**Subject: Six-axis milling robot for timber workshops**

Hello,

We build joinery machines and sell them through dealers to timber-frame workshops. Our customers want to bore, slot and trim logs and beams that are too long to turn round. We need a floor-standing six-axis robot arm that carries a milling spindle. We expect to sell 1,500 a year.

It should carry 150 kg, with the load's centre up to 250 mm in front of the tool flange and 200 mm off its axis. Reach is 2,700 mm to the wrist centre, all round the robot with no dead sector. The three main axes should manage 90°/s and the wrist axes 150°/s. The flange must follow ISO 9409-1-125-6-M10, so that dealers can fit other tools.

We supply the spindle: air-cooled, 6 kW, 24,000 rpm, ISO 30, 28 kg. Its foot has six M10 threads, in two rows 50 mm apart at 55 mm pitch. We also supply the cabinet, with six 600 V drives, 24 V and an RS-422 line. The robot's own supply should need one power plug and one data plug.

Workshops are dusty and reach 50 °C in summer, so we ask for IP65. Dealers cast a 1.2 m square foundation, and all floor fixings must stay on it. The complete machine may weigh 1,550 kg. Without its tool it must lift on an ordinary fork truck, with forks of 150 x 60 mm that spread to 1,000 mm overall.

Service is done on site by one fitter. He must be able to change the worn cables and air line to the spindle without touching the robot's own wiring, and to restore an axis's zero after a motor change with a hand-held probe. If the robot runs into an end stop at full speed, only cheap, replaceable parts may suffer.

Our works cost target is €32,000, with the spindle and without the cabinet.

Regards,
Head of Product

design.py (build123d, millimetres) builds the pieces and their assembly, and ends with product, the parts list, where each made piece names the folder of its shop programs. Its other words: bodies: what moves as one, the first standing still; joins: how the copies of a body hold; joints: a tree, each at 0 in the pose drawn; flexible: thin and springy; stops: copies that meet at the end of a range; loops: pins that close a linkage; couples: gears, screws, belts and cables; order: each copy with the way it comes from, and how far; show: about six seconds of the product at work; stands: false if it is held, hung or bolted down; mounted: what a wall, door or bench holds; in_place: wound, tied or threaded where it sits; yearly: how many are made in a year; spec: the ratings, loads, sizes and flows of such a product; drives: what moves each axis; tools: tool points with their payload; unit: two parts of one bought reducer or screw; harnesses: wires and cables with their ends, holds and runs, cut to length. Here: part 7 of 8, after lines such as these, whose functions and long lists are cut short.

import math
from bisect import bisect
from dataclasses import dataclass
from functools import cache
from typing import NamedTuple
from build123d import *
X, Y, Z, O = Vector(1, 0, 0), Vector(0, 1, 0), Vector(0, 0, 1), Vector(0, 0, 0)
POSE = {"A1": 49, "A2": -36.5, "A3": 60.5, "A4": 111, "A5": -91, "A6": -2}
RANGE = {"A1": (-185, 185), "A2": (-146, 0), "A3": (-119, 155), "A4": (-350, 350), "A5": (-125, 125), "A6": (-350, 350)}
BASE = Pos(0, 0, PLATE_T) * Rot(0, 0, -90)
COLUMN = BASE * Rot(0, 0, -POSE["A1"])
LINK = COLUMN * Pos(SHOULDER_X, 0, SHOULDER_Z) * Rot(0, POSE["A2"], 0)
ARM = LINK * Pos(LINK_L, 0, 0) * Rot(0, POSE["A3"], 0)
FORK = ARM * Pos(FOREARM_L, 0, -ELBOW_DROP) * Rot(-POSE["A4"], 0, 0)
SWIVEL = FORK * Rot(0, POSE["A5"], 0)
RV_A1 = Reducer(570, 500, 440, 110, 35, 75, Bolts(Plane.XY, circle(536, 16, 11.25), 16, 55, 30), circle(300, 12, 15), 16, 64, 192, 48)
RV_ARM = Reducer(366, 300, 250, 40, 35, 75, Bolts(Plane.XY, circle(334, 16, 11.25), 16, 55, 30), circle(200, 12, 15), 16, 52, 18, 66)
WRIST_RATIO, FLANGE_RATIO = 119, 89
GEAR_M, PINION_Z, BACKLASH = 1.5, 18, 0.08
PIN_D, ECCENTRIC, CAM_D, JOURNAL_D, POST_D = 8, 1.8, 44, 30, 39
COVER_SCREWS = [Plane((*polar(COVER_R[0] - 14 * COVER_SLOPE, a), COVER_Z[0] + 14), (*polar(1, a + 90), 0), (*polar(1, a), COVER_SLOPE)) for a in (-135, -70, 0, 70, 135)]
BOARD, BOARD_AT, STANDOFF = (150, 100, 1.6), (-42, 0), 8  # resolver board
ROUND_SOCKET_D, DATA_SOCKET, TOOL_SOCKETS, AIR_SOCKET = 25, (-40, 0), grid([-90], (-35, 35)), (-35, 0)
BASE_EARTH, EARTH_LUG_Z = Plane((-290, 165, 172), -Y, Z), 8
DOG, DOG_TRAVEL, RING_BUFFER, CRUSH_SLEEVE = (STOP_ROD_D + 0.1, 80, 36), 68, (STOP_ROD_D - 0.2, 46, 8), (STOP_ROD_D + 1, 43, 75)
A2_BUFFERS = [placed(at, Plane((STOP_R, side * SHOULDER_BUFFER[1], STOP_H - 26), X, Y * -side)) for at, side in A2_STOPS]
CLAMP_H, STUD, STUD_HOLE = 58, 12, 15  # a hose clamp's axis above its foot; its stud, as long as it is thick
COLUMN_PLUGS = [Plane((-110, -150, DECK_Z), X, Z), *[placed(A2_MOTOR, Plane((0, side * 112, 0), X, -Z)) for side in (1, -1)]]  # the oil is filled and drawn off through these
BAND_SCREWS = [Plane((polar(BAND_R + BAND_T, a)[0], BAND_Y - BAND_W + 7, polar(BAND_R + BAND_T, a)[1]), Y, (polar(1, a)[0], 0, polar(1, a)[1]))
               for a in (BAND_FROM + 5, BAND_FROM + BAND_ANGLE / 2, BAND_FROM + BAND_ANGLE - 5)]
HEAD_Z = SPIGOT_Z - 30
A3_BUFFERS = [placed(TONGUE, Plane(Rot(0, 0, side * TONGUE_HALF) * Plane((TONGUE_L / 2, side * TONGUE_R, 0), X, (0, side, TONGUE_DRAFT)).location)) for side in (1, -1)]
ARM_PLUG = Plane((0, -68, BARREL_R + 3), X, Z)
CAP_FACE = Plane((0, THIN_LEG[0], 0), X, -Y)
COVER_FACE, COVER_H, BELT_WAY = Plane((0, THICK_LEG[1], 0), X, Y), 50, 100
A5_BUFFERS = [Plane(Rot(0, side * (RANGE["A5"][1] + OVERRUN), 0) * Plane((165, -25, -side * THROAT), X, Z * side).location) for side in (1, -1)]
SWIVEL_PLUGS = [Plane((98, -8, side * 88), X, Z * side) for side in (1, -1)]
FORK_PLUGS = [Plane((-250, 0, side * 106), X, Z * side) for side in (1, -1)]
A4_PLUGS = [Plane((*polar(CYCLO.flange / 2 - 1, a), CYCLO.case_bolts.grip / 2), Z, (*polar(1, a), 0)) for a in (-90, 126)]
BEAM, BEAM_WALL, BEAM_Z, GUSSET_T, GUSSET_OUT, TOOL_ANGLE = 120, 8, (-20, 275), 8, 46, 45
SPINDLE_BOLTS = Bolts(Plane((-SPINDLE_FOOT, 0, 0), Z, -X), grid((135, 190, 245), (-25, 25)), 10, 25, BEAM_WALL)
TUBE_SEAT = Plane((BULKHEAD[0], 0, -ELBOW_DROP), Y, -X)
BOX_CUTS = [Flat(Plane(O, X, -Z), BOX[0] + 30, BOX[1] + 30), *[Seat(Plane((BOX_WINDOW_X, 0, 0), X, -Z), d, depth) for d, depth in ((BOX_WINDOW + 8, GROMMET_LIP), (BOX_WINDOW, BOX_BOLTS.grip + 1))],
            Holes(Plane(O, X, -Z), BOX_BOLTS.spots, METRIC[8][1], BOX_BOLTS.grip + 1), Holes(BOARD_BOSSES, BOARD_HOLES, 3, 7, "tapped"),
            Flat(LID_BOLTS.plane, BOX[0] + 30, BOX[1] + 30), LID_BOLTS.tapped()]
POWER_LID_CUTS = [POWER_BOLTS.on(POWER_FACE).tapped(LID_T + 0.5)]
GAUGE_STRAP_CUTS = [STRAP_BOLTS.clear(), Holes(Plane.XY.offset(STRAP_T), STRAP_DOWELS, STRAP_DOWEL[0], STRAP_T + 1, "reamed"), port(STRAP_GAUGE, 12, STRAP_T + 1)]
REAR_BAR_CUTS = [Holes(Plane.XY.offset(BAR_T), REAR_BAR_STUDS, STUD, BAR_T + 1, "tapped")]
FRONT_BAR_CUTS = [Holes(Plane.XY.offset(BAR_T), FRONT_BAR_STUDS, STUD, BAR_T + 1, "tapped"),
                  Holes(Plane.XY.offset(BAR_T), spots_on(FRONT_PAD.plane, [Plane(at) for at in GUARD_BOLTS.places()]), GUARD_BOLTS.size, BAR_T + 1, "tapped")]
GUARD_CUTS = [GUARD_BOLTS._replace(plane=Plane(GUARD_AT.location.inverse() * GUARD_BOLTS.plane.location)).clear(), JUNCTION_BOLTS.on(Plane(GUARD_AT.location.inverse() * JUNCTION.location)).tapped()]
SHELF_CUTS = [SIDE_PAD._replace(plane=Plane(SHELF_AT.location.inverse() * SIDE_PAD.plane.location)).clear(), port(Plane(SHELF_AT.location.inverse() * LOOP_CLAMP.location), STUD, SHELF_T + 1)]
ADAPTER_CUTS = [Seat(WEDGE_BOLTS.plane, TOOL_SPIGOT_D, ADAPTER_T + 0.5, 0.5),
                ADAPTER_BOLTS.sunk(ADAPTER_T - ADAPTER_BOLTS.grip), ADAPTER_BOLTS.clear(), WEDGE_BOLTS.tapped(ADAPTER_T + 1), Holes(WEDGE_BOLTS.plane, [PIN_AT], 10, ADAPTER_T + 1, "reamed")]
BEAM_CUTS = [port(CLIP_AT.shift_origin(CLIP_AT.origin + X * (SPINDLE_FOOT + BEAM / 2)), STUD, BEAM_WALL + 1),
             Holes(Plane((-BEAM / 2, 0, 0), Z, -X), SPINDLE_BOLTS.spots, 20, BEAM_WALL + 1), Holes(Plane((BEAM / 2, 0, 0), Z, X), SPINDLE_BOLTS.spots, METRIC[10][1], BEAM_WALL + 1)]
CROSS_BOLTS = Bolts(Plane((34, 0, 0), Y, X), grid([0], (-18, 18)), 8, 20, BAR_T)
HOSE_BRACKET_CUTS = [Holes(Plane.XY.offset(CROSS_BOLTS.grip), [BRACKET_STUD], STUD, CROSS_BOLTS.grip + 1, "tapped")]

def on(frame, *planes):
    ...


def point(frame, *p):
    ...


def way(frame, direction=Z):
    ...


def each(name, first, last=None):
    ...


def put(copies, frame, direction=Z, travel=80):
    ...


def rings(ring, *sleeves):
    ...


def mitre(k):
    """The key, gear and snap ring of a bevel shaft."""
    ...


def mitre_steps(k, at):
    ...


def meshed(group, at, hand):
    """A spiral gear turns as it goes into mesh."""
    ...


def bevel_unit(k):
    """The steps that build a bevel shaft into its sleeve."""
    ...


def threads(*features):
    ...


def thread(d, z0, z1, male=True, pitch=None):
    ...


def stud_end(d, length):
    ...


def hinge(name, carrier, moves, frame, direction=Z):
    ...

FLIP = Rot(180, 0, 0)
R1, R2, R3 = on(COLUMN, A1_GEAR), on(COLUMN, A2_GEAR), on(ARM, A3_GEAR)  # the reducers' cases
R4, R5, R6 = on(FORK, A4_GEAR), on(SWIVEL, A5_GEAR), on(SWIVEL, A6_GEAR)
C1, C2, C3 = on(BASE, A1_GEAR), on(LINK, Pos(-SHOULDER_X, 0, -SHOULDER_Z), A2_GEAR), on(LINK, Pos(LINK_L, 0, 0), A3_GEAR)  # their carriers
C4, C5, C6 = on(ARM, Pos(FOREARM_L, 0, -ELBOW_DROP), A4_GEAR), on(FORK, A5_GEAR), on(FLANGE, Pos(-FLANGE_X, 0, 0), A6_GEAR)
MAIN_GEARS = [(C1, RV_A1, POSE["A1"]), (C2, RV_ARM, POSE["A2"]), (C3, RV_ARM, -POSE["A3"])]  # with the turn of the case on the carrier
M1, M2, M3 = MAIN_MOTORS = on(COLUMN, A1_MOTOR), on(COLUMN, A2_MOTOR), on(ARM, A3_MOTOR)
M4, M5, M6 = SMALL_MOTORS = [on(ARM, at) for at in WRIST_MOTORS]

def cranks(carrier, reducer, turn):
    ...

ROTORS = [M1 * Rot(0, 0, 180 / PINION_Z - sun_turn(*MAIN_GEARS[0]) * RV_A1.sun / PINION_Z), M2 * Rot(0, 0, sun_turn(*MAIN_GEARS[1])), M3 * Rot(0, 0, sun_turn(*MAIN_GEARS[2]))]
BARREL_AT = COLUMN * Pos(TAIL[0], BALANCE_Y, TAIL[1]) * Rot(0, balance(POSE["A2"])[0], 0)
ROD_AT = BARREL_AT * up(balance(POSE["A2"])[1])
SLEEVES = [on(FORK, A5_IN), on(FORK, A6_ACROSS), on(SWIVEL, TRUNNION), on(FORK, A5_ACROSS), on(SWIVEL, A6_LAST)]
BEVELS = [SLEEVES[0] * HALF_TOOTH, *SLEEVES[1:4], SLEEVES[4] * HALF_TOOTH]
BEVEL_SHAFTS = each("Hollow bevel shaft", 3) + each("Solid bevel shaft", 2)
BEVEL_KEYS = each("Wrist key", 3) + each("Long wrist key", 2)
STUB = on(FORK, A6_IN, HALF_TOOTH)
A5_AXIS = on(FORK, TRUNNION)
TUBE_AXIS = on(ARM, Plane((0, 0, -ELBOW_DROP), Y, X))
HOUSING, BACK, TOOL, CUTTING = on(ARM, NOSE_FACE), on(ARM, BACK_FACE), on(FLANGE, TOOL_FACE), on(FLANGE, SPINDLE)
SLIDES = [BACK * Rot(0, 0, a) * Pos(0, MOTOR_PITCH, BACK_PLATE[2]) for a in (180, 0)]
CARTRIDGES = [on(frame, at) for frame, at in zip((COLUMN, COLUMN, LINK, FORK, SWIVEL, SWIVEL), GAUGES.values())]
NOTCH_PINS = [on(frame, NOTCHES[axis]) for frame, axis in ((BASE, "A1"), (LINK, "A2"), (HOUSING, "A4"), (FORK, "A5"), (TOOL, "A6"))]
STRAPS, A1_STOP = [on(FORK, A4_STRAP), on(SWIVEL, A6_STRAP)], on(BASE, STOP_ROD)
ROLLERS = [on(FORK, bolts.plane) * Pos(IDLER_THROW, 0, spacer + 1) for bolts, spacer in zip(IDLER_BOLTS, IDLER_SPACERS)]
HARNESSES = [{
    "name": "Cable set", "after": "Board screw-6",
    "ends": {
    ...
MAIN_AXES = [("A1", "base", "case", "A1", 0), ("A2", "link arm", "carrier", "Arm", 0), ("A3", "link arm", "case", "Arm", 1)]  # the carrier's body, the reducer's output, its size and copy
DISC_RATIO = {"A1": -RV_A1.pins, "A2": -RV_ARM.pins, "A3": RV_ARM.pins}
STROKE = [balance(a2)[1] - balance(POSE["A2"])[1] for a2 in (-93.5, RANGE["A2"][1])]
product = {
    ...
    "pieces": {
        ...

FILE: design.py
        "Rear pivot pin": {"folder": "rear_pivot_pin", "material": "case-hardening steel 16MnCr5", "finish": "steel"},
        "Pivot pin": {"folder": "pivot_pin", "material": "case-hardening steel 16MnCr5", "finish": "steel"},
        "Pin keeper": {"folder": "pin_keeper", "material": "mild steel S235", "finish": "zinc steel"},
        "Shoulder band": {"folder": "shoulder_band", "material": "steel DC01", "finish": "black paint"},
        "Band screw": {"bought": "ISO4762 M6x12", "finish": "blackened steel"},
        "Shoulder buffer": {"bought": "polyurethane stop buffer 50 x 40, M10 stud", "finish": "black rubber", "material": "TPU", "grams": 135, "threads": thread(10, 0, -10)},
        "Stop buffer": {"bought": "polyurethane stop buffer 40 x 20, M10 stud", "finish": "black rubber", "material": "TPU", "grams": 55, "threads": thread(10, 0, -10)},
        "Wrist buffer": {"bought": "rubber stop buffer 50 x 6, M10 stud", "finish": "black rubber", "material": "rubber", "grams": 35, "threads": thread(10, 0, -10)},
        "Lift pocket": {"folder": "lift_pocket", "material": "structural steel S355", "finish": "light grey paint"},
        "Pocket plate": {"folder": "pocket_plate", "material": "structural steel S355", "finish": "light grey paint"},
        "Pocket flange": {"folder": "pocket_flange", "material": "structural steel S355", "finish": "light grey paint"},
        "Pocket web": {"folder": "pocket_web", "material": "structural steel S355", "finish": "light grey paint"},
        "Connector box": {"folder": "connector_box", "material": "aluminium A356", "finish": "black paint", "threads": threads(*BOX_CUTS)},
        "Box gasket": {"folder": "box_gasket", "material": "foam", "finish": "black rubber"},
        "Lid spacer": {"bought": "spacer ring 6.4 x 10 x 2", "finish": "zinc steel", "grams": 1},
        "Power grommet": {"bought": "split cable entry grommet for an 80 hole, 11 cables, EPDM, IP65", "finish": "black rubber", "material": "rubber EPDM", "grams": 50},
        "Data grommet": {"bought": "split cable entry grommet for an 80 hole, 6 cables, EPDM, IP65", "finish": "black rubber", "material": "rubber EPDM", "grams": 65},
        "Power lid": {"folder": "power_lid", "material": "mild steel S235", "finish": "black paint", "threads": threads(*POWER_LID_CUTS)},
        "Data lid": {"folder": "data_lid", "material": "mild steel S235", "finish": "black paint"},
        "Power socket": {"bought": "heavy-duty bulkhead connector, size 24 B, six modules of six contacts, 830 V 16 A", "finish": "grey paint", "grams": 400},
        "Round socket": {"bought": "M23 bulkhead socket", "finish": "nickel", "grams": 60, "threads": thread(ROUND_SOCKET_D, 0, -14, True, 1.5)},
        "Socket nut": {"bought": "panel nut M25 x 1.5", "finish": "nickel", "grams": 12, "threads": thread(ROUND_SOCKET_D, 0, -5, False, 1.5)},
        "Air coupling": {"bought": "push-in bulkhead coupling for 8 mm hose", "finish": "nickel", "grams": 35, "threads": thread(16, 0, -14, True, 1)},
        "Air coupling nut": {"bought": "panel nut M16 x 1", "finish": "nickel", "grams": 7, "threads": thread(16, 0, -5, False, 1)},
        "Resolver board": {"folder": "resolver_board", "material": "FR4", "finish": "green"},
        "Standoff": {"bought": "hexagon standoff M3 x 8, male-female", "finish": "brass", "grams": 2, "threads": thread(3, 0, -6) + thread(3, STANDOFF - 6, STANDOFF, False)},
        "Rear hose bar": {"folder": "rear_hose_bar", "material": "mild steel S235", "finish": "zinc steel", "threads": threads(*REAR_BAR_CUTS)},
        "Front hose bar": {"folder": "front_hose_bar", "material": "mild steel S235", "finish": "zinc steel", "threads": threads(*FRONT_BAR_CUTS)},
        "Hose guard": {"folder": "hose_guard", "material": "aluminium 6061-T6", "finish": "aluminium", "threads": threads(*GUARD_CUTS)},
        "Junction plate": {"folder": "junction_plate", "material": "mild steel S235", "finish": "zinc steel"},
        "Junction screw": {"bought": "ISO4762 M6x10", "finish": "zinc steel"},
        "Hose shelf": {"folder": "hose_shelf", "material": "mild steel S235", "finish": "zinc steel", "threads": threads(*SHELF_CUTS)},
        "Tool adapter": {"folder": "tool_adapter", "material": "mild steel S235", "finish": "grey paint", "threads": threads(*ADAPTER_CUTS)},
        "Centring spigot": {"folder": "centring_spigot", "material": "steel C45", "finish": "blackened steel"},
        "Holder rod": {"folder": "holder_rod", "material": "mild steel S235", "finish": "light grey paint"},
        "Flange pin": {"bought": "ISO2338 10x40"},
        "Wedge plate": {"folder": "wedge_plate", "material": "mild steel S235", "finish": "#3a3a3a paint"},
        "Spindle beam": {"folder": "spindle_beam", "material": "mild steel S235", "finish": "#3a3a3a paint", "threads": threads(*BEAM_CUTS)},
        "Wedge gusset": {"folder": "wedge_gusset", "material": "mild steel S235", "finish": "#3a3a3a paint"},
        "Spindle body": {"bought": "router spindle motor 380 V 6 kW, 24000 rpm, ISO 30, air release, 24 V fan", "finish": "aluminium", "grams": 17000, "threads": threads(SPINDLE_BOLTS.tapped())},
        "Spindle fan hood": {"bought": "router spindle motor 380 V 6 kW, 24000 rpm, ISO 30, air release, 24 V fan", "finish": "black paint", "grams": 1500},
        "Spindle nose": {"bought": "router spindle motor 380 V 6 kW, 24000 rpm, ISO 30, air release, 24 V fan", "finish": "dark grey paint", "grams": 3500},
        "Spindle terminal box": {"bought": "router spindle motor 380 V 6 kW, 24000 rpm, ISO 30, air release, 24 V fan", "finish": "dark grey paint", "grams": 700},
        "Spindle shaft": {"bought": "router spindle motor 380 V 6 kW, 24000 rpm, ISO 30, air release, 24 V fan", "finish": "steel", "grams": 5000},
        "Spindle sensor lid": {"bought": "router spindle motor 380 V 6 kW, 24000 rpm, ISO 30, air release, 24 V fan", "finish": "black paint", "grams": 40},
        "Tool holder": {"bought": "collet chuck ISO 30 / ER32", "finish": "blackened steel", "grams": 700},
        "Cutter": {"bought": "HSS router cutter 12 x 130, TiN coated", "finish": "brass", "grams": 98},
        "Cable tube screw": {"bought": "ISO4762 M6x16", "finish": "blackened steel"},
        "A1 case screw": {"bought": "ISO4762 M16x55", "finish": "blackened steel"},
        "Harness clamp": {"bought": "conduit clamp NW 37 on M12 post, polyamide", "finish": "black plastic", "material": "PA6", "grams": 240, "threads": thread(STUD, 0, -STUD)},
        "Earth stud": {"bought": "earth stud M6 with toothed washers and nut", "finish": "brass", "grams": 16, "threads": thread(6, 0, -9)},
        "A1 carrier screw": {"bought": "ISO4762 M16x50", "finish": "blackened steel"},
        "Arm case screw": {"bought": "ISO4762 M16x55", "finish": "blackened steel"},
        "Main motor screw": {"bought": "ISO4762 M12x30", "finish": "blackened steel"},
        "Oil plug": {"bought": "magnetic oil plug M16 x 1.5 with sealing ring", "finish": "#f0701e paint", "grams": 45, "threads": stud_end(16, 12)},
        "Zero gauge": {"bought": "mastering gauge cartridge M12 with cap", "finish": "#f0701e paint", "grams": 40, "threads": thread(12, 0, -10)},
        "Notch pin": {"folder": "notch_pin", "material": "alloy steel 42CrMo4", "finish": "blackened steel"},
        "Long notch pin": {"folder": "long_notch_pin", "material": "alloy steel 42CrMo4", "finish": "blackened steel"},
        "Gauge strap": {"folder": "gauge_strap", "material": "mild steel S235", "finish": "#f0701e paint", "threads": threads(*GAUGE_STRAP_CUTS)},
        "Strap screw": {"bought": "ISO4762 M5x16", "finish": "#f0701e paint"},
        "Strap dowel": {"bought": "ISO2338 4x16"},
        "Carrier dowel": {"bought": "ISO2338 16x40"},
        "Arm carrier washer": {"bought": "ISO7089 M16", "finish": "blackened steel"},
        "Arm carrier screw": {"bought": "ISO4762 M16x60", "finish": "blackened steel"},
        "Sleeve screw": {"bought": "ISO4762 M5x25", "finish": "blackened steel"},
        "A6 case screw": {"bought": "ISO4762 M6x25", "finish": "blackened steel"},
        "Flange screw": {"bought": "ISO4762 M10x30", "finish": "blackened steel"},
        "Wrist case screw": {"bought": "ISO4762 M8x35", "finish": "#f0701e paint"},
        "A4 case screw": {"bought": "ISO4762 M8x45", "finish": "blackened steel"},
        "A5 output washer": {"bought": "ISO7089 M10", "finish": "blackened steel"},
        "A5 output screw": {"bought": "ISO4762 M10x35", "finish": "blackened steel"},
        "Wrist cap screw": {"bought": "ISO4762 M6x16", "finish": "blackened steel"},
        "A6 idler screw": {"bought": "ISO4762 M8x40", "finish": "blackened steel"},
        "A5 idler screw": {"bought": "ISO4762 M8x70", "finish": "blackened steel"},
        "Belt cover screw": {"bought": "ISO4762 M6x25", "finish": "#f0701e paint"},
        "A4 output washer": {"bought": "ISO7089 M10", "finish": "blackened steel"},
        "A4 output screw": {"bought": "ISO4762 M10x35", "finish": "blackened steel"},
        "Wrist housing washer": {"bought": "ISO7089 M10", "finish": "blackened steel"},
        "Wrist housing screw": {"bought": "ISO4762 M10x45", "finish": "blackened steel"},
        "Retainer screw": {"bought": "ISO4762 M5x10", "finish": "blackened steel"},
        "Back plate screw": {"bought": "ISO4762 M10x30", "finish": "blackened steel"},
        "Wrist motor screw": {"bought": "ISO4762 M8x20", "finish": "blackened steel"},
        "Keeper screw": {"bought": "ISO4762 M8x20", "finish": "blackened steel"},
        "Hose end clamp": {"bought": "conduit end clamp NW 54 with cable grommet, on M12 post, polyamide", "finish": "#8a8578 plastic", "material": "PA6", "grams": 380, "threads": thread(STUD, 0, -STUD)},
        "Hose clamp": {"bought": "conduit clamp NW 54 on M12 post, polyamide", "finish": "#333333 plastic", "material": "PA6", "grams": 320, "threads": thread(STUD, 0, -STUD)},
        "Tall harness clamp": {"bought": "conduit clamp NW 37 on long M12 post, polyamide", "finish": "black plastic", "material": "PA6", "grams": 330, "threads": thread(STUD, 0, -STUD)},
        "Hub clamp": {"bought": "angled conduit clamp NW 37 on 250 mm M12 post, polyamide", "finish": "black plastic", "material": "PA6", "grams": 460, "threads": thread(STUD, 0, -STUD)},
        "Pocket screw": {"bought": "ISO4762 M16x40", "finish": "zinc steel"},
        "Bracket screw": {"bought": "ISO4762 M10x25", "finish": "zinc steel"},
        "Guard screw": {"bought": "ISO4762 M8x16", "finish": "zinc steel"},
        "Elbow end clamp": {"bought": "conduit end clamp NW 37 with cable grommet, on M12 post, polyamide", "finish": "#8a8578 plastic", "material": "PA6", "grams": 420, "threads": thread(STUD, 0, -STUD)},
        "Stud nut": {"bought": "ISO4035 M12", "finish": "zinc steel"},
        "Flared collar": {"bought": "flared conduit guide NW 54 on M12 post, polyamide", "finish": "#333333 plastic", "material": "PA6", "grams": 520, "threads": thread(STUD, 0, -STUD)},
        "Return spring": {"bought": "hose return spring, 86 x 4 wire, 1900 free, 0.1 N/mm", "finish": "stainless steel", "material": "spring steel", "grams": 1130, "flexible": True},
        "Spring seat": {"bought": "split spring seat clamp NW 54, polyamide", "finish": "#333333 plastic", "material": "PA6", "grams": 90},
        "Adapter screw": {"bought": "ISO4762 M10x25", "finish": "blackened steel"},
        "Spindle screw": {"bought": "ISO4762 M10x25", "finish": "blackened steel"},
        "Wedge screw": {"bought": "ISO4762 M12x30", "finish": "blackened steel"},
        "Cross clamp": {"bought": "flanged tube clamp for 30 mm rod, with its four screws", "finish": "aluminium", "grams": 360, "threads": threads(CROSS_BOLTS.tapped(13))},
        "Hose bracket": {"folder": "hose_bracket", "material": "mild steel S235", "finish": "zinc steel", "threads": threads(*HOSE_BRACKET_CUTS)},
        "Cross clamp screw": {"bought": "ISO4762 M8x20", "finish": "zinc steel"},
        "Cable clip": {"bought": "cable clamp 28 on M12 post, polyamide", "finish": "#55524c plastic", "material": "PA6", "grams": 90, "threads": thread(STUD, 0, -BEAM_WALL - 7)},
        "Box screw seal": {"bought": "bonded sealing washer M8, 8.7 x 14 x 1, steel and NBR", "finish": "zinc steel", "grams": 1},
        "Box screw": {"bought": "ISO4762 M8x20", "finish": "zinc steel"},
        "Board screw": {"bought": "ISO4762 M3x6", "finish": "zinc steel"},
        "Socket screw": {"bought": "ISO4762 M4x8", "finish": "zinc steel"},
        "Lid screw": {"bought": "ISO4762 M6x16", "finish": "zinc steel"},
        "Foot washer": {"bought": "ISO7089 M24", "finish": "zinc steel"},
        "Foot bolt": {"bought": "ISO4017 M24x60", "finish": "zinc steel"},
    },
    "bodies": {
        "base": [*each("Floor plate", 4), *each("Floor anchor", 12), "Base-1", "Base cover-1", *each("Base cover washer", 5), *each("Base cover screw", 5), "A1 reducer carrier-1",
            *each("A1 main bearing inner", 2), "Cable tube-1", *each("Bearing 6820 inner", 2), "Circlip 100-1", "Cable tube O-ring-1", *each("Connector box", 2), *each("Box gasket", 2),
            *each("Lid spacer", 8), "Power grommet-1", "Data grommet-1", *each("Box screw seal", 8), "Power lid-1", "Data lid-1", "Power socket-1", *each("Round socket", 3), *each("Socket nut", 3), "Air coupling-1",
            "Air coupling nut-1", "Resolver board-1", *each("Standoff", 6), *each("Cable tube screw", 4), "Harness clamp-1", "Earth stud-1", *each("A1 carrier screw", 12),
            *each("Box screw", 8), *each("Board screw", 6), *each("Socket screw", 4), *each("Lid screw", 8), *each("Foot washer", 8), *each("Foot bolt", 8),
            "Base floor-1", *each("Base floor screw", 8), "Drain O-ring-1", "Oil plug-9", "Stop rod-1", *each("Ring buffer", 2), *each("Crush sleeve", 2), *each("Circlip 35", 9, 10), "Notch pin-1"],
        "column": ["Column-1", "A1 reducer case-1", *each("A1 main bearing outer", 2), "A1 reducer seal-1", "Arm reducer case-1", *each("Arm main bearing outer", 2), "Arm reducer seal-1",
            "Cable tube seal-1", "A1 case O-ring-1", "Arm case O-ring-1", *each("Motor O-ring", 2), *each("Main motor housing", 2), *each("Main motor stator", 2),
            *each("Main motor brake", 2), *each("Main motor resolver", 2), "Rear pivot pin-1", "Pin keeper-1", *each("Shoulder buffer", 2), *each("Lift pocket", 2), "Pocket plate-1", "Pocket flange-1", *each("Pocket web", 2),
            *each("A1 case screw", 16), *each("Arm case screw", 16), *each("Main motor screw", 8), *each("Oil plug", 3), *each("Zero gauge", 2), *each("Keeper screw", 2), "Hose end clamp-1",
            *each("Hose clamp", 2), *each("Tall harness clamp", 2), "Harness clamp-6", *each("Pocket screw", 8), *each("Thrust washer", 2)],
        "link arm": ["Link arm-1", "Arm reducer carrier-1", *each("Arm main bearing inner", 2), "Arm reducer carrier-2", *each("Arm main bearing inner", 3, 4), "Pivot pin-1", "Pin keeper-2",
            "Shoulder band-1", *each("Band screw", 3), *each("Arm carrier screw", 24), *each("Keeper screw", 3, 4), "Hose clamp-3", "Earth stud-2", "Hub clamp-1", "Tall harness clamp-3",
            "Harness clamp-2", *each("Carrier dowel", 4), *each("Arm carrier washer", 24), *each("Thrust washer", 3, 4), "Notch pin-2", "Zero gauge-3"],
        "forearm": ["Forearm-1", "Wrist housing-1", "Arm reducer case-2", *each("Arm main bearing outer", 3, 4), "Arm reducer seal-2", "Arm case O-ring-2", "Motor O-ring-3", "Main motor housing-3",
            "Main motor stator-3", "Main motor brake-3", "Main motor resolver-3", *each("Wrist motor housing", 3), *each("Wrist motor stator", 3), *each("Wrist motor brake", 3),
            *each("Wrist motor resolver", 3), "Pinion seal-1", "Wrist reducer output-1", "A4 input seal-2", "Wrist output bearing inner-1", "Bearing 6811 outer-1", *each("Motor belt", 2), "Bearing retainer-1",
            "Back plate-1", "Motor mount-1", *each("Motor slide", 2), *each("Stop buffer", 2), "Rear hose bar-1", "Front hose bar-1", "Hose guard-1", "Hose shelf-1",
            *each("Arm case screw", 17, 32), *each("Main motor screw", 9, 12), "Oil plug-4", "Long notch pin-1", "Notch pin-3", *each("A4 output screw", 12), *each("Wrist housing screw", 16),
            *each("Retainer screw", 2), *each("Back plate screw", 12), *each("Wrist motor screw", 12), *each("Bracket screw", 4), *each("Guard screw", 2), *each("Bracket screw", 5, 10),
            "Elbow end clamp-1", "Hose end clamp-2", "Stud nut-1", *each("Flared collar", 2), "Return spring-1", "Spring seat-1", *each("Harness clamp", 3, 5),
            *each("A4 output washer", 12), *each("Wrist housing washer", 16), "Bearing flange-1", "Bearing 6908 outer-1", *each("Jack screw", 4), "Window cover-1", *each("Window screw", 8),
            "Junction plate-1", *each("Junction screw", 2), *each("Round socket", 4, 5), *each("Socket nut", 4, 5), "Air coupling-2", "Air coupling nut-2"],
        "fork": ["Fork-1", "Belt cover-1", "Wrist cap-1", "Centring bush-1", "Wrist case O-ring-1", "A4 reducer case-1", "A4 input seal-1", *each("A4 oil plug", 2), "Wrist output bearing outer-1", "Wrist reducer seal-1",
            "Wrist reducer output-2", "Wrist output bearing inner-2", *each("Bearing sleeve", 2), "Bearing sleeve-4", *rings("outer", 1, 2, 4), *[f"Sleeve {name}-{k}" for name in ("seal", "shim") for k in (1, 2, 4)], "Bush cap-1",
            "Bearing 6802 outer-1", "Bearing 6820 outer-3", "A6 belt-1", "A5 belt-1", "A6 idler eccentric-1", "A5 idler eccentric-1", *each("Wrist buffer", 2), *each("Sleeve screw", 12),
            *each("A5 output screw", 12), *each("Wrist cap screw", 4), "A6 idler screw-1", "A5 idler screw-1", *each("Belt cover screw", 14), *each("Oil plug", 7, 8), "Zero gauge-4", "Notch pin-4", "Gauge strap-1", *each("Strap screw", 2), *each("Strap dowel", 2),
            *each("A4 case screw", 20), *each("A5 output washer", 12)],
        "swivel": ["Swivel housing-1", "Wrist case O-ring-2", "A6 case O-ring-1", "A5 reducer case-1", "Wrist output bearing outer-2", "Wrist reducer seal-2", "A6 reducer case-1",
            "A6 output bearing outer-1", "A6 reducer seal-1", "Bearing sleeve-3", "Bearing sleeve-5", *rings("outer", 3, 5), "Sleeve seal-3", "Sleeve shim-3", "Sleeve shim-5",
            "Bearing 6820 inner-3", *each("Sleeve screw", 13, 16), *each("A6 case screw", 20), *each("Oil plug", 5, 6), *each("Zero gauge", 5, 6), "Gauge strap-2", *each("Strap screw", 3, 4), *each("Strap dowel", 3, 4), *each("Wrist case screw", 20),
            *each("Sleeve screw", 17, 20)],
        "flange": ["Tool flange-1", "Notch pin-5", "A6 reducer output-1", "A6 output bearing inner-1", "Tool adapter-1", "Centring spigot-1", "Holder rod-1", "Flange pin-1", "Wedge plate-1", "Spindle beam-1", *each("Wedge gusset", 2),
            "Spindle body-1", "Spindle fan hood-1", "Spindle nose-1", "Spindle terminal box-1", "Spindle sensor lid-1", *each("Flange screw", 6), *each("Adapter screw", 6),
            *each("Spindle screw", 6), *each("Wedge screw", 4), "Cross clamp-1", "Hose bracket-1", *each("Cross clamp screw", 2), "Hose end clamp-3", "Cable clip-1", "Stud nut-2"],
        "stop dog": ["Stop dog-1"],
        "A1 crank 1": ["A1 reducer crank-1"],
        "A1 crank 2": ["A1 reducer crank-2"],
        "A1 crank 3": ["A1 reducer crank-3"],
        "A1 disc 1": ["A1 reducer disc-1"],
        "A1 disc 2": ["A1 reducer disc-2"],
        "A2 crank 1": ["Arm reducer crank-1"],
        "A2 crank 2": ["Arm reducer crank-2"],
        "A2 crank 3": ["Arm reducer crank-3"],
        "A2 disc 1": ["Arm reducer disc-1"],
        "A2 disc 2": ["Arm reducer disc-2"],
        "A3 crank 1": ["Arm reducer crank-4"],
        "A3 crank 2": ["Arm reducer crank-5"],
        "A3 crank 3": ["Arm reducer crank-6"],
        "A3 disc 1": ["Arm reducer disc-3"],
        "A3 disc 2": ["Arm reducer disc-4"],
        "A1 centre gear": ["Centre gear-1", *each("Bearing 6820 outer", 2)],
        "A1 rotor": ["Main motor rotor-1", "Pinion-1", "Pinion key-1", "Pinion set screw-1"],
        "A2 rotor": ["Main motor rotor-2", "Pinion-2", "Pinion key-2", "Pinion set screw-2"],
        "A3 rotor": ["Main motor rotor-3", "Long pinion-1", "Pinion key-3", "Pinion set screw-3"],
        "A4 rotor": ["Wrist motor rotor-1", "Motor pulley-1", "Motor pulley washer-1", "Motor pulley screw-1"],
        "A5 rotor": ["Wrist motor rotor-2", "Short motor pulley-1", "Motor pulley washer-2", "Motor pulley screw-2"],
        "A6 rotor": ["Wrist motor rotor-3", "Input bevel shaft-1", *mitre(6), "Thrust bearing-1", "Bearing 6802 inner-1", "A6 drive tube-1", "Motor hub-1", "Spline hub-1"],
        "A4 tube": ["A4 reducer input-1", "A4 drive tube-1", "Bearing 6811 inner-1", "A4 tube pulley-1"],
        "A5 shaft": ["A5 reducer input-1", "A5 shaft-1", "A5 end key-1", "Long wrist key-3", *each("A5 shaft washer", 2), *each("A5 shaft screw", 2), "A5 shaft pulley-1"],
        "A6 pinion": ["A6 reducer input-1", "Solid bevel shaft-2", *mitre(5), *rings("inner", 5), "Circlip 35-5", "Long wrist key-2"],
        "A5 tube": ["Hollow bevel shaft-1", *mitre(1), *rings("inner", 1), "Circlip 35-1", "Wrist key-1", "Needle bearing 20-1", "Inner shaft seal-1", "A5 drive tube-1", "Bearing 6908 inner-1", "A5 tube pulley-1"],
        "A6 cross shaft": ["Hollow bevel shaft-2", *mitre(2), *rings("inner", 2), "Circlip 35-2", "Wrist key-2", "Cross shaft cap-1", "A6 cross pulley-1", "Circlip 35-6"],
        "A6 hollow shaft": ["Hollow bevel shaft-3", *mitre(3), *rings("inner", 3), "Circlip 35-3", "Wrist key-3", "Needle bearing 20-2", "Inner shaft seal-2", "A6 shaft pulley-1", "Circlip 35-7"],
        "A5 cross shaft": ["Solid bevel shaft-1", *mitre(4), *rings("inner", 4), "Circlip 35-4", "Long wrist key-1", "A5 cross pulley-1", "Circlip 35-8"],
        "A6 idler": ["Idler roller-1"],
        "A5 idler": ["Idler roller-2"],
        "balance barrel": ["Cylinder eye-1", *each("Needle bearing 40", 2), "Cylinder cap-1", "Cylinder barrel-1", "Barrel nut-1", "Cylinder head-1", "Rod seal-1", "Rod wiper-1", "Barrel O-ring-1", "Breather-1",
            *each("Elbow fitting", 2), *each("Accumulator", 2), "Pressure gauge-1", "Filling valve-1", "Bursting disc-1", *each("Pivot seal", 2), "Grease nipple-1"],
        "balance rod": ["Cylinder eye-2", *each("Needle bearing 40", 3, 4), "Piston rod-1", "Piston-1", "Piston O-ring-1", "Piston nut-1", "Piston seal-1", *each("Pivot seal", 3, 4), "Grease nipple-2"],
        "spindle shaft": ["Spindle shaft-1", "Tool holder-1", "Cutter-1"],
    },
    "joins": [
        ["Centring bush-1", "Fork-1", "press"], ["Bearing 6820 inner-1", "Cable tube-1", "press"], ["Bearing 6820 inner-2", "Cable tube-1", "press"],
        ["Bearing 6820 outer-1", "Centre gear-1", "press"], ["Bearing 6820 outer-2", "Centre gear-1", "press"], ["Cable tube seal-1", "Column-1", "press"],
        ["Pinion key-1", "Pinion-1", "press"],
        ["Pinion key-2", "Pinion-2", "press"], ["Pinion key-3", "Long pinion-1", "press"], ["Pinion seal-1", "Forearm-1", "press"],
        *[[ring, shaft, "press"] for k, shaft in enumerate(BEVEL_SHAFTS, 1) for ring in rings("inner", k)], *[[ring, f"Bearing sleeve-{k}", "press"] for k in range(1, 6) for ring in rings("outer", k)],
        *[[f"Sleeve seal-{k}", f"Bearing sleeve-{k}", "press"] for k in range(1, 5)], ["Inner shaft seal-1", "Hollow bevel shaft-1", "press"], ["Inner shaft seal-2", "Hollow bevel shaft-3", "press"],
        ["Cross shaft cap-1", "Hollow bevel shaft-2", "press"], ["Bush cap-1", "Centring bush-1", "press"],
        *[[copy, shaft, "press"] for k, shaft in enumerate([*BEVEL_SHAFTS, "Input bevel shaft-1"], 1) for copy in mitre(k)[:2]], *[[key, shaft, "press"] for key, shaft in zip(BEVEL_KEYS, BEVEL_SHAFTS)],
        ["Motor hub-1", "A6 drive tube-1", "weld"], ["Spline hub-1", "A6 drive tube-1", "weld"], ["Motor hub-1", "Wrist motor rotor-3", "press"],
        ["A5 end key-1", "A5 shaft-1", "press"], ["Long wrist key-3", "A5 shaft-1", "press"], ["Needle bearing 20-1", "Hollow bevel shaft-1", "press"],
        ["Needle bearing 20-2", "Hollow bevel shaft-3", "press"], ["Bearing 6802 inner-1", "Input bevel shaft-1", "press"], ["Bearing 6802 outer-1", "Fork-1", "press"],
        ["Bearing 6820 inner-3", "Bearing sleeve-3", "press"], ["Bearing 6820 outer-3", "Fork-1", "press"], ["A6 cross pulley-1", "Hollow bevel shaft-2", "press"],
        ["A6 shaft pulley-1", "Hollow bevel shaft-3", "press"], ["A5 cross pulley-1", "Solid bevel shaft-1", "press"], ["A5 shaft pulley-1", "A5 shaft-1", "press"],
        ["A5 drive tube-1", "Hollow bevel shaft-1", "press"], ["Bearing 6811 inner-1", "A4 drive tube-1", "press"],
        ["Bearing 6811 outer-1", "Forearm-1", "press"], ["Bearing 6908 inner-1", "A5 drive tube-1", "press"], ["Bearing 6908 outer-1", "Bearing flange-1", "press"], ["Bearing flange-1", "Motor mount-1", "press"],
        ["A4 tube pulley-1", "A4 drive tube-1", "press"], ["A5 tube pulley-1", "A5 drive tube-1", "press"], ["Motor pulley-1", "Wrist motor rotor-1", "press"],
        ["Short motor pulley-1", "Wrist motor rotor-2", "press"], ["Needle bearing 40-1", "Cylinder eye-1", "press"], ["Needle bearing 40-2", "Cylinder eye-1", "press"],
        ["Needle bearing 40-3", "Cylinder eye-2", "press"], ["Needle bearing 40-4", "Cylinder eye-2", "press"], ["Pocket plate-1", "Lift pocket-1", "weld"],
        *[[web, other, "weld"] for web in each("Pocket web", 2) for other in ("Pocket flange-1", "Lift pocket-2")],
        ["Holder rod-1", "Tool adapter-1", "weld"], ["Centring spigot-1", "Tool adapter-1", "press"], ["Flange pin-1", "Tool flange-1", "press"], ["Wedge gusset-1", "Wedge plate-1", "weld"], ["Wedge gusset-2", "Wedge plate-1", "weld"],
        ["Wedge gusset-1", "Spindle beam-1", "weld"], ["Wedge gusset-2", "Spindle beam-1", "weld"], ["Tool holder-1", "Spindle shaft-1", "press"], ["Cutter-1", "Tool holder-1", "press"],
        ["Return spring-1", "Flared collar-2", "press"], ["Spring seat-1", "Return spring-1", "clamp"], ["Cross clamp-1", "Holder rod-1", "clamp"],
        *[[f"Pivot seal-{k + 1}", f"Cylinder eye-{k // 2 + 1}", "press"] for k in range(4)], *[[f"Carrier dowel-{k + 1}", f"Arm reducer carrier-{k // 2 + 1}", "press"] for k in range(4)],
        *[[f"Notch pin-{k}", f"{piece}-1", "press"] for k, piece in enumerate(("Base", "Link arm", "Wrist housing", "Fork", "Tool flange"), 1)], ["Long notch pin-1", "Forearm-1", "press"],
        *[[copy, "Stop rod-1", "press"] for copy in each("Ring buffer", 2)],
        *[[dowel, piece, "press"] for k, casting in enumerate(("Fork-1", "Swivel housing-1"), 1) for dowel in each("Strap dowel", 2 * k - 1, 2 * k) for piece in (casting, f"Gauge strap-{k}")],
    ],
    "joints": [
        hinge("A1", "base", "column", R1),
        hinge("A2", "column", "link arm", R2, -Z),
        hinge("A3", "link arm", "forearm", R3, -Z),
        hinge("A4", "forearm", "fork", R4),
        hinge("A5", "fork", "swivel", A5_AXIS),
        hinge("A6", "swivel", "flange", R6, -Z),
        hinge("spindle", "flange", "spindle shaft", CUTTING),
        *[hinge(f"{axis} crank {k}", carrier, f"{axis} crank {k}", at) for (axis, carrier, *_), gear in zip(MAIN_AXES, MAIN_GEARS) for k, at in enumerate(cranks(*gear), 1)],
        *[{**hinge(f"{axis} disc {k}", f"{axis} crank 1", f"{axis} disc {k}", cranks(*gear)[0] * Pos(side * ECCENTRIC, 0)), "range": sorted(DISC_RATIO[axis] * (end - POSE[axis]) for end in RANGE[axis])}
          for (axis, *_), gear in zip(MAIN_AXES, MAIN_GEARS) for k, side in ((1, 1), (2, -1))],
        *[hinge(name, carrier, name, at) for name, carrier, at in (
            ("A1 centre gear", "base", R1), ("A1 rotor", "column", M1), ("A2 rotor", "column", M2), ("A3 rotor", "forearm", M3), ("A4 rotor", "forearm", M4), ("A4 tube", "forearm", TUBE_AXIS),
            ("A5 rotor", "forearm", M5 * FLIP), ("A5 tube", "fork", BEVELS[0]), ("A5 cross shaft", "fork", BEVELS[3]), ("A5 shaft", "fork", A5_AXIS),
            ("A6 rotor", "fork", STUB), ("A6 cross shaft", "fork", BEVELS[1]), ("A6 hollow shaft", "swivel", BEVELS[2]), ("A6 pinion", "swivel", BEVELS[4]),
            ("A6 idler", "fork", ROLLERS[0]), ("A5 idler", "fork", ROLLERS[1]))],
        {"name": "stop dog", "type": "slide", "on": "base", "moves": "stop dog", "at": point(A1_STOP), "axis": way(A1_STOP), "range": [-DOG_TRAVEL, DOG_TRAVEL]},
        hinge("balance pivot", "column", "balance barrel", BARREL_AT, Y),
        {"name": "balance stroke", "type": "slide", "on": "balance barrel", "moves": "balance rod", "at": point(BARREL_AT, 0, 0, HEAD_Z), "axis": way(BARREL_AT), "range": [STROKE[0] - 1, STROKE[1] + 1]},
    ],
    "stops": [{"joint": "stop dog", "at": side * DOG_TRAVEL, "between": ["Stop dog-1", f"Ring buffer-{k}"]} for k, side in ((1, 1), (2, -1))],
    "loops": [{"between": ["balance rod", "link arm"], "at": point(ROD_AT), "axis": way(ROD_AT, Y)}],
    # The A5 and A6 trains run through the axes before them, so the controller adds A4 to the turn of both motors, and A5 to that of A6; the idlers roll with their belts
    "couples": [
        *[{"follows": f"{axis} disc {k}", "drive": axis, "ratio": DISC_RATIO[axis], "unit": True, "between": [f"{size} reducer disc-{2 * n + k}", f"{size} reducer {output}-{n + 1}"]}
          for axis, _, output, size, n in MAIN_AXES for k in (1, 2)],
        *[{"follows": f"{axis} crank {k}", "drive": f"{axis} disc 1", "ratio": -1, "unit": True, "between": [f"{size} reducer crank-{3 * n + k}", f"{size} reducer disc-{2 * n + 1}"]}
          for axis, _, _, size, n in MAIN_AXES for k in (1, 2, 3)],
        {"follows": "A1 centre gear", "drive": "A1 crank 1", "ratio": -RV_A1.planet / RV_A1.sun, "between": ["Centre gear-1", "A1 reducer crank-1"]},
        {"follows": "A1 rotor", "drive": "A1 centre gear", "ratio": -RV_A1.sun / PINION_Z * (1 + RV_A1.sun / RV_A1.planet / RV_A1.pins), "between": ["Pinion-1", "Centre gear-1"]},
        {"follows": "A2 rotor", "drive": "A2 crank 1", "ratio": -RV_ARM.planet / RV_ARM.sun - 1 / RV_ARM.pins, "between": ["Pinion-2", "Arm reducer crank-1"]},
        {"follows": "A3 rotor", "drive": "A3 crank 1", "ratio": -RV_ARM.planet / RV_ARM.sun - 1 / RV_ARM.pins, "between": ["Long pinion-1", "Arm reducer crank-4"]},
        {"follows": "A4 tube", "drive": "A4", "ratio": -WRIST_RATIO, "unit": True, "between": ["A4 reducer input-1", "A4 reducer case-1"]},
        {"follows": "A4 rotor", "drive": "A4 tube", "between": ["Motor pulley-1", "A4 tube pulley-1"], "belt": "Motor belt-1"},
        {"follows": "A5 shaft", "drive": "A5", "ratio": WRIST_RATIO, "unit": True, "between": ["A5 reducer input-1", "A5 reducer case-1"]},
        {"follows": "A5 cross shaft", "drive": "A5 shaft", "between": ["A5 cross pulley-1", "A5 shaft pulley-1"], "belt": "A5 belt-1"},
        {"follows": "A5 tube", "drive": "A5 cross shaft", "ratio": -1, "between": ["Left mitre gear-1", "Right mitre gear-1"]},
        {"follows": "A5 rotor", "drive": "A5 tube", "between": ["Short motor pulley-1", "A5 tube pulley-1"], "belt": "Motor belt-2"},
        {"follows": "A6 pinion", "drive": "A6", "ratio": FLANGE_RATIO, "unit": True, "between": ["A6 reducer input-1", "A6 reducer output-1"]},
        {"follows": "A6 hollow shaft", "drive": "A6 pinion", "ratio": -1, "between": ["Left mitre gear-3", "Right mitre gear-3"]},
        {"follows": "A6 cross shaft", "drive": "A6 hollow shaft", "between": ["A6 cross pulley-1", "A6 shaft pulley-1"], "belt": "A6 belt-1"},
        {"follows": "A6 rotor", "drive": "A6 cross shaft", "ratio": -1, "between": ["Left mitre gear-2", "Right mitre gear-2"]},
    ],
    "drives": [  # motor torque x ratio x 0.8, and no more than the reducer's rating
        {"joint": "A1", "by": ["Main motor stator-1", "Main motor rotor-1"], "rated": 3900, "peak": 9500, "speed": 90, "brake": True},
        {"joint": "A2", "by": ["Main motor stator-2", "Main motor rotor-2"], "rated": 4100, "peak": 11000, "speed": 110, "brake": True},
        {"joint": "A3", "by": ["Main motor stator-3", "Main motor rotor-3"], "rated": 4100, "peak": 11000, "speed": 100, "brake": True},
        {"joint": "A4", "by": ["Wrist motor stator-1", "Wrist motor rotor-1"], "rated": 1040, "peak": 2500, "speed": 170, "brake": True},
        {"joint": "A5", "by": ["Wrist motor stator-2", "Wrist motor rotor-2"], "rated": 1040, "peak": 2500, "speed": 170, "brake": True, "with": "A4"},
        {"joint": "A6", "by": ["Wrist motor stator-3", "Wrist motor rotor-3"], "rated": 700, "peak": 1600, "speed": 238, "brake": True, "with": "A4"},
        {"joint": "spindle", "by": ["Spindle body-1", "Spindle shaft-1"], "rated": 4.8, "peak": 5.7, "speed": 144000},
    ],
    "tools": [{"on": "Tool flange-1", "at": point(TOOL), "payload_kg": 150}],  # the spindle and its wedge are part of the payload
    "harnesses": HARNESSES,
    "order": [
        {"put": ["Base-1"]},
        {"group": "A1 gear", "steps": [
            {"put": ["A1 reducer case-1", "A1 reducer carrier-1", *each("A1 reducer crank", 3), *each("A1 reducer disc", 2), *each("A1 main bearing inner", 2), *each("A1 main bearing outer", 2), "A1 reducer seal-1"]},
            {"group": "cable tube", "steps": [
                {"put": ["Cable tube-1"]},
                put("Cable tube O-ring-1", C1, -Z, 230),
            ]},
            put("@cable tube", C1, Z, 230),
            put(each("Cable tube screw", 4), C1, Z, 18),
            {"group": "centre gear", "steps": [
                {"put": ["Centre gear-1"]},
                put(["Bearing 6820 inner-1", "Bearing 6820 outer-1"], C1, -Z),
                put(["Bearing 6820 inner-2", "Bearing 6820 outer-2"], C1),
            ]},
            put("@centre gear", C1, -Z, 120),
            put("Circlip 100-1", C1, -Z),
            put("A1 case O-ring-1", R1, -Z, 160),
            put("Column-1", COLUMN, Z, 200),
            put(each("A1 case screw", 16), R1, Z, 57),
            put("Cable tube seal-1", COLUMN, Z, 40),
        ]},
        put(each("Crush sleeve", 2), BASE),
        put(["Stop dog-1", *each("Ring buffer", 2)], BASE),
        put("Stop rod-1", A1_STOP, Z, 450),
        put("Circlip 35-9", A1_STOP, Z, 20),
        put("Circlip 35-10", A1_STOP, -Z, 20),
        put(["Notch pin-1", "Drain O-ring-1"], BASE, Z, 20),
        put("Oil plug-9", BASE, Y, 15),
        *[put(copy, on(BASE, at), Z, 15) for copy, at in zip(each("Earth stud", 1, 1), [BASE_EARTH])],
        put("Base cover-1", BASE, Z, 250),
        *[put(copy, on(BASE, at), Z, 15) for name in ("Base cover washer", "Base cover screw") for copy, at in zip(each(name, len(COVER_SCREWS)), COVER_SCREWS)],
        put("@A1 gear", BASE, Z, 200),
        put(each("A1 carrier screw", 12), BASE, -Z, 52),
        put("Harness clamp-1", BASE, -Z, 15),
        put("Arm case O-ring-1", R2),
        put(["Arm reducer case-1", "Arm reducer carrier-1", *each("Arm reducer crank", 3), *each("Arm reducer disc", 2), *each("Arm main bearing inner", 2), *each("Arm main bearing outer", 2), "Arm reducer seal-1"], R2, Z, 120),
        put(each("Arm case screw", 16), R2, Z, 57),
        {"group": "A1 drive", "steps": [
            {"put": ["Pinion-1"]},
            put("Pinion key-1", ROTORS[0], X),
            put(["Main motor housing-1", "Main motor stator-1", "Main motor rotor-1", "Main motor brake-1", "Main motor resolver-1"], M1, -Z),
            put("Pinion set screw-1", ROTORS[0], X, 12),
        ]},
        put("Motor O-ring-1", M1, -Z, 220),
        put("@A1 drive", M1, -Z, 220),
        put(each("Main motor screw", 4), M1, -Z, 32),
        {"group": "A2 drive", "steps": [
            {"put": ["Pinion-2"]},
            put("Pinion key-2", ROTORS[1], X),
            put(["Main motor housing-2", "Main motor stator-2", "Main motor rotor-2", "Main motor brake-2", "Main motor resolver-2"], M2, -Z),
            put("Pinion set screw-2", ROTORS[1], X, 12),
        ]},
        put("Motor O-ring-2", M2, -Z, 220),
        put("@A2 drive", M2, -Z, 220),
        put(each("Main motor screw", 5, 8), M2, -Z, 32),
        *[put(copy, on(COLUMN, at), Z, 15) for copy, at in zip(each("Shoulder buffer", 2), A2_BUFFERS)],
        *[put(copy, on(COLUMN, at), Z, 15) for copy, at in zip(each("Oil plug", 1, 3), COLUMN_PLUGS)],
        put(each("Carrier dowel", 2), C2, Z, 30),
        {"group": "link", "steps": [{"put": ["Link arm-1"]}, put("Notch pin-2", NOTCH_PINS[1], Z, 15)]},
        put("@link", C2, Z, 120),
        put(each("Arm carrier washer", 12), LINK, -Y, 20),
        put(each("Arm carrier screw", 12), LINK, -Y, 62),
        put("Shoulder band-1", on(LINK, BAND_SCREWS[1])),
        *[put(copy, on(LINK, at), Z, 15) for copy, at in zip(each("Band screw", 3), BAND_SCREWS)],
        {"group": "elbow", "steps": [
            {"put": ["Forearm-1"]},
            put("Pinion seal-1", R3),
            put("Arm case O-ring-2", R3, Z, 180),
            put(["Arm reducer case-2", "Arm reducer carrier-2", *each("Arm reducer crank", 4, 6), *each("Arm reducer disc", 3, 4), *each("Arm main bearing inner", 3, 4), *each("Arm main bearing outer", 3, 4), "Arm reducer seal-2"], R3, Z, 180),
            put(each("Arm case screw", 17, 32), R3, Z, 57),
            put(each("Carrier dowel", 3, 4), C3, Z, 30),
            put("Long notch pin-1", R3, Z, 15),
            {"group": "A3 drive", "steps": [
                {"put": ["Long pinion-1"]},
                put("Pinion key-3", ROTORS[2], X),
                put(["Main motor housing-3", "Main motor stator-3", "Main motor rotor-3", "Main motor brake-3", "Main motor resolver-3"], M3, -Z),
                put("Pinion set screw-3", ROTORS[2], X, 12),
            ]},
            put("Motor O-ring-3", M3, -Z, 220),
            put("@A3 drive", M3, -Z, 220),
            put(each("Main motor screw", 9, 12), M3, -Z, 32),
            *[put(copy, on(ARM, at), Z, 15) for copy, at in zip(each("Stop buffer", 2), A3_BUFFERS)],
            *[put(copy, on(ARM, at), Z, 15) for copy, at in zip(each("Oil plug", 4, 4), [ARM_PLUG])],
        ]},
        put("@elbow", C3, -Z, 150),
        put(each("Arm carrier washer", 13, 24), LINK, -Y, 20),
        put(each("Arm carrier screw", 13, 24), LINK, -Y, 62),
        {"group": "wrist", "steps": [
            {"put": ["Fork-1"]},
            {"group": "A6 input", "steps": [
                {"put": ["Input bevel shaft-1"]},
                *mitre_steps(6, STUB),
                put(["Bearing 6802 inner-1", "Bearing 6802 outer-1"], STUB, -Z),
                put("Thrust bearing-1", STUB, Z, 160),
            ]},
            put("@A6 input", STUB, Z, 300),
            {"group": "A5 tube", "steps": [*bevel_unit(1), put("Needle bearing 20-1", BEVELS[0]), put("Inner shaft seal-1", BEVELS[0])]},
            put("@A5 tube", BEVELS[0], Z, 160),
            put(each("Sleeve screw", 4), SLEEVES[0], Z, 27),
            {"group": "A6 cross shaft", "steps": [*bevel_unit(2), put("Cross shaft cap-1", BEVELS[1])]},
            meshed("@A6 cross shaft", BEVELS[1], 1),
            put(each("Sleeve screw", 5, 8), SLEEVES[1], Z, 27),
            {"group": "A5 cross shaft", "steps": bevel_unit(4)},
            meshed("@A5 cross shaft", BEVELS[3], 1),
            put(each("Sleeve screw", 9, 12), SLEEVES[3], Z, 27),
            *[put(copy, on(FORK, at), Z, 15) for copy, at in zip(each("Wrist buffer", 2), A5_BUFFERS)],
            {"group": "head", "steps": [
                {"put": ["Swivel housing-1"]},
                {"group": "A6 pinion", "steps": bevel_unit(5)},
                put("@A6 pinion", BEVELS[4], Z, 160),
                put(each("Sleeve screw", 13, 16), SLEEVES[4], Z, 27),
                put("A6 case O-ring-1", R6),
                put(["A6 reducer case-1", "A6 reducer output-1", "A6 reducer input-1", "A6 output bearing inner-1", "A6 output bearing outer-1", "A6 reducer seal-1"], R6),
                put(each("A6 case screw", 20), R6, Z, 27),
                put("Tool flange-1", TOOL),
                put(each("Flange screw", 6), TOOL, Z, 32),
                put("Flange pin-1", TOOL),
                *[put(copy, on(SWIVEL, at), Z, 15) for copy, at in zip(each("Oil plug", 5, 6), SWIVEL_PLUGS)],
                put("Wrist case O-ring-2", R5),
                put(["A5 reducer case-1", "Wrist reducer output-2", "A5 reducer input-1", "Wrist output bearing inner-2", "Wrist output bearing outer-2", "Wrist reducer seal-2"], R5),
                put(each("Wrist case screw", 20), R5, Z, 37),
            ]},
            put("@head", FORK, X, 300),
            put("Centring bush-1", C5),
            put(each("A5 output washer", 12), FORK, -Y, 20),
            put(each("A5 output screw", 12), FORK, -Y, 37),
            {"group": "A5 input", "steps": [
                {"put": ["A5 shaft-1"]},
                put("A5 end key-1", A5_AXIS, X),
            ]},
            put("@A5 input", A5_AXIS, Z, 260),
            put("A5 shaft washer-1", C5),
            put("A5 shaft screw-1", C5, Z, 18),
            put("Bush cap-1", C5),
            put("Wrist cap-1", C5),

            put(each("Wrist cap screw", 4), on(FORK, CAP_FACE), Z, 18),
            {"group": "A6 hollow shaft", "steps": [*bevel_unit(3), put("Needle bearing 20-2", BEVELS[2]), put("Inner shaft seal-2", BEVELS[2])]},
            meshed("@A6 hollow shaft", BEVELS[2], -1),
            put(each("Sleeve screw", 17, 20), SLEEVES[2], Z, 27),
            put(["Bearing 6820 inner-3", "Bearing 6820 outer-3"], A5_AXIS),
            put(["A6 cross pulley-1", "A6 shaft pulley-1"], A5_AXIS),
            put(each("Circlip 35", 6, 7), A5_AXIS),
            {"put": ["A6 belt-1"], "in_place": "wound"},
            put(["A6 idler eccentric-1", "Idler roller-1"], A5_AXIS),
            put("A6 idler screw-1", FORK, Y, 42),
            put("Long wrist key-3", A5_AXIS, X, 20),
            put(["A5 cross pulley-1", "A5 shaft pulley-1"], A5_AXIS),
            put(["Circlip 35-8", "A5 shaft washer-2"], A5_AXIS),
            put("A5 shaft screw-2", A5_AXIS, Z, 18),
            {"put": ["A5 belt-1"], "in_place": "wound"},
            put(["A5 idler eccentric-1", "Idler roller-2"], A5_AXIS),
            put("A5 idler screw-1", FORK, Y, 72),
            put("Belt cover-1", A5_AXIS),
            put(each("Belt cover screw", 14), on(FORK, COVER_FACE), Z, 27),
            *[put(copy, on(FORK, at), Z, 15) for copy, at in zip(each("Oil plug", 7, 8), FORK_PLUGS)],
            put("Wrist case O-ring-1", R4),
            put(["A4 reducer case-1", "Wrist reducer output-1", "A4 reducer input-1", "Wrist output bearing inner-1", "Wrist output bearing outer-1", "Wrist reducer seal-1", *each("A4 input seal", 2)], R4, Z, 120),
            *[put(copy, on(R4, at), Z, 15) for copy, at in zip(each("A4 oil plug", 2), A4_PLUGS)],
            put(each("A4 case screw", 20), R4, Z, 37),
            put("Wrist housing-1", R4, Z, 120),
            put(each("A4 output washer", 12), HOUSING, -Z, 20),
            put(each("A4 output screw", 12), HOUSING, -Z, 37),
        ]},
        put("@wrist", HOUSING),
        *[put(each(f"Wrist housing {part}", k, k + 3), HOUSING, Z, 47) for k in (1, 5, 9, 13) for part in ("washer", "screw")],
        *[put(copy, at, Z, 15) for copy, at in zip(each("Notch pin", 3, 5), NOTCH_PINS[2:])],
        *[step for k, at in enumerate(STRAPS, 1) for step in (put(f"Gauge strap-{k}", at, Z, 20), put(each("Strap dowel", 2 * k - 1, 2 * k), at, Z, 18), put(each("Strap screw", 2 * k - 1, 2 * k), at, Z, 18))],
        *[put(copy, at, Z, 30) for copy, at in zip(each("Zero gauge", 6), CARTRIDGES)],
        {"group": "A4 tube", "steps": [
            {"put": ["A4 drive tube-1"]},
            put(["Bearing 6811 inner-1", "Bearing 6811 outer-1"], BACK),
        ]},
        put("@A4 tube", BACK, Z, 950),
        put("Bearing retainer-1", BACK),
        put(each("Retainer screw", 2), on(ARM, TUBE_SEAT), Z, 12),
        put("A5 drive tube-1", BACK, Z, 1020),
        put("A4 tube pulley-1", BACK),
        put("A5 tube pulley-1", BACK),
        put(["Bearing 6908 inner-1", "Bearing 6908 outer-1"], BACK),
        {"put": [*each("Motor belt", 2)], "in_place": "wound"},
        put("Back plate-1", BACK),
        {"group": "mount", "steps": [
            {"put": ["Motor mount-1"]},
            put("Bearing flange-1", BACK, -Z),
        ]},
        put("@mount", BACK),
        *[step for k, at in enumerate(SLIDES, 1) for step in (
            {"group": f"slide {k}", "steps": [{"put": [f"Motor slide-{k}"]}, put(each("Jack screw", 2 * k - 1, 2 * k), at, -Y, 20)]},
            put(f"@slide {k}", BACK))],
        put(each("Back plate screw", 12), BACK, Z, 32),
        {"group": "A4 drive", "steps": [
            {"put": ["Wrist motor housing-1", "Wrist motor stator-1", "Wrist motor rotor-1", "Wrist motor brake-1", "Wrist motor resolver-1"]},
            put("Motor pulley-1", M4),
            put("Motor pulley washer-1", M4),
            put("Motor pulley screw-1", M4),
        ]},
        put("@A4 drive", BACK, Z, 100),
        {"group": "A5 drive", "steps": [
            {"put": ["Wrist motor housing-2", "Wrist motor stator-2", "Wrist motor rotor-2", "Wrist motor brake-2", "Wrist motor resolver-2"]},
            put("Short motor pulley-1", M5),
            put("Motor pulley washer-2", M5),
            put("Motor pulley screw-2", M5),
        ]},
        put("@A5 drive", BACK, Z, 100),
        {"group": "A6 drive", "steps": [
            {"put": ["A6 drive tube-1"]},
            put("Spline hub-1", M6),
            put("Motor hub-1", M6, -Z),
            put(["Wrist motor housing-3", "Wrist motor stator-3", "Wrist motor rotor-3", "Wrist motor brake-3", "Wrist motor resolver-3"], M6, -Z),
        ]},
        put("@A6 drive", BACK, Z, 1000),
        put(each("Wrist motor screw", 4), M4, -Z, 22),
        put(each("Wrist motor screw", 5, 8), M5, -Z, 22),
        put(each("Wrist motor screw", 9, 12), M6, -Z, 22),
        put("Window cover-1", ARM, -Y, 20),
        put(each("Window screw", 8), ARM, -Y, 14),
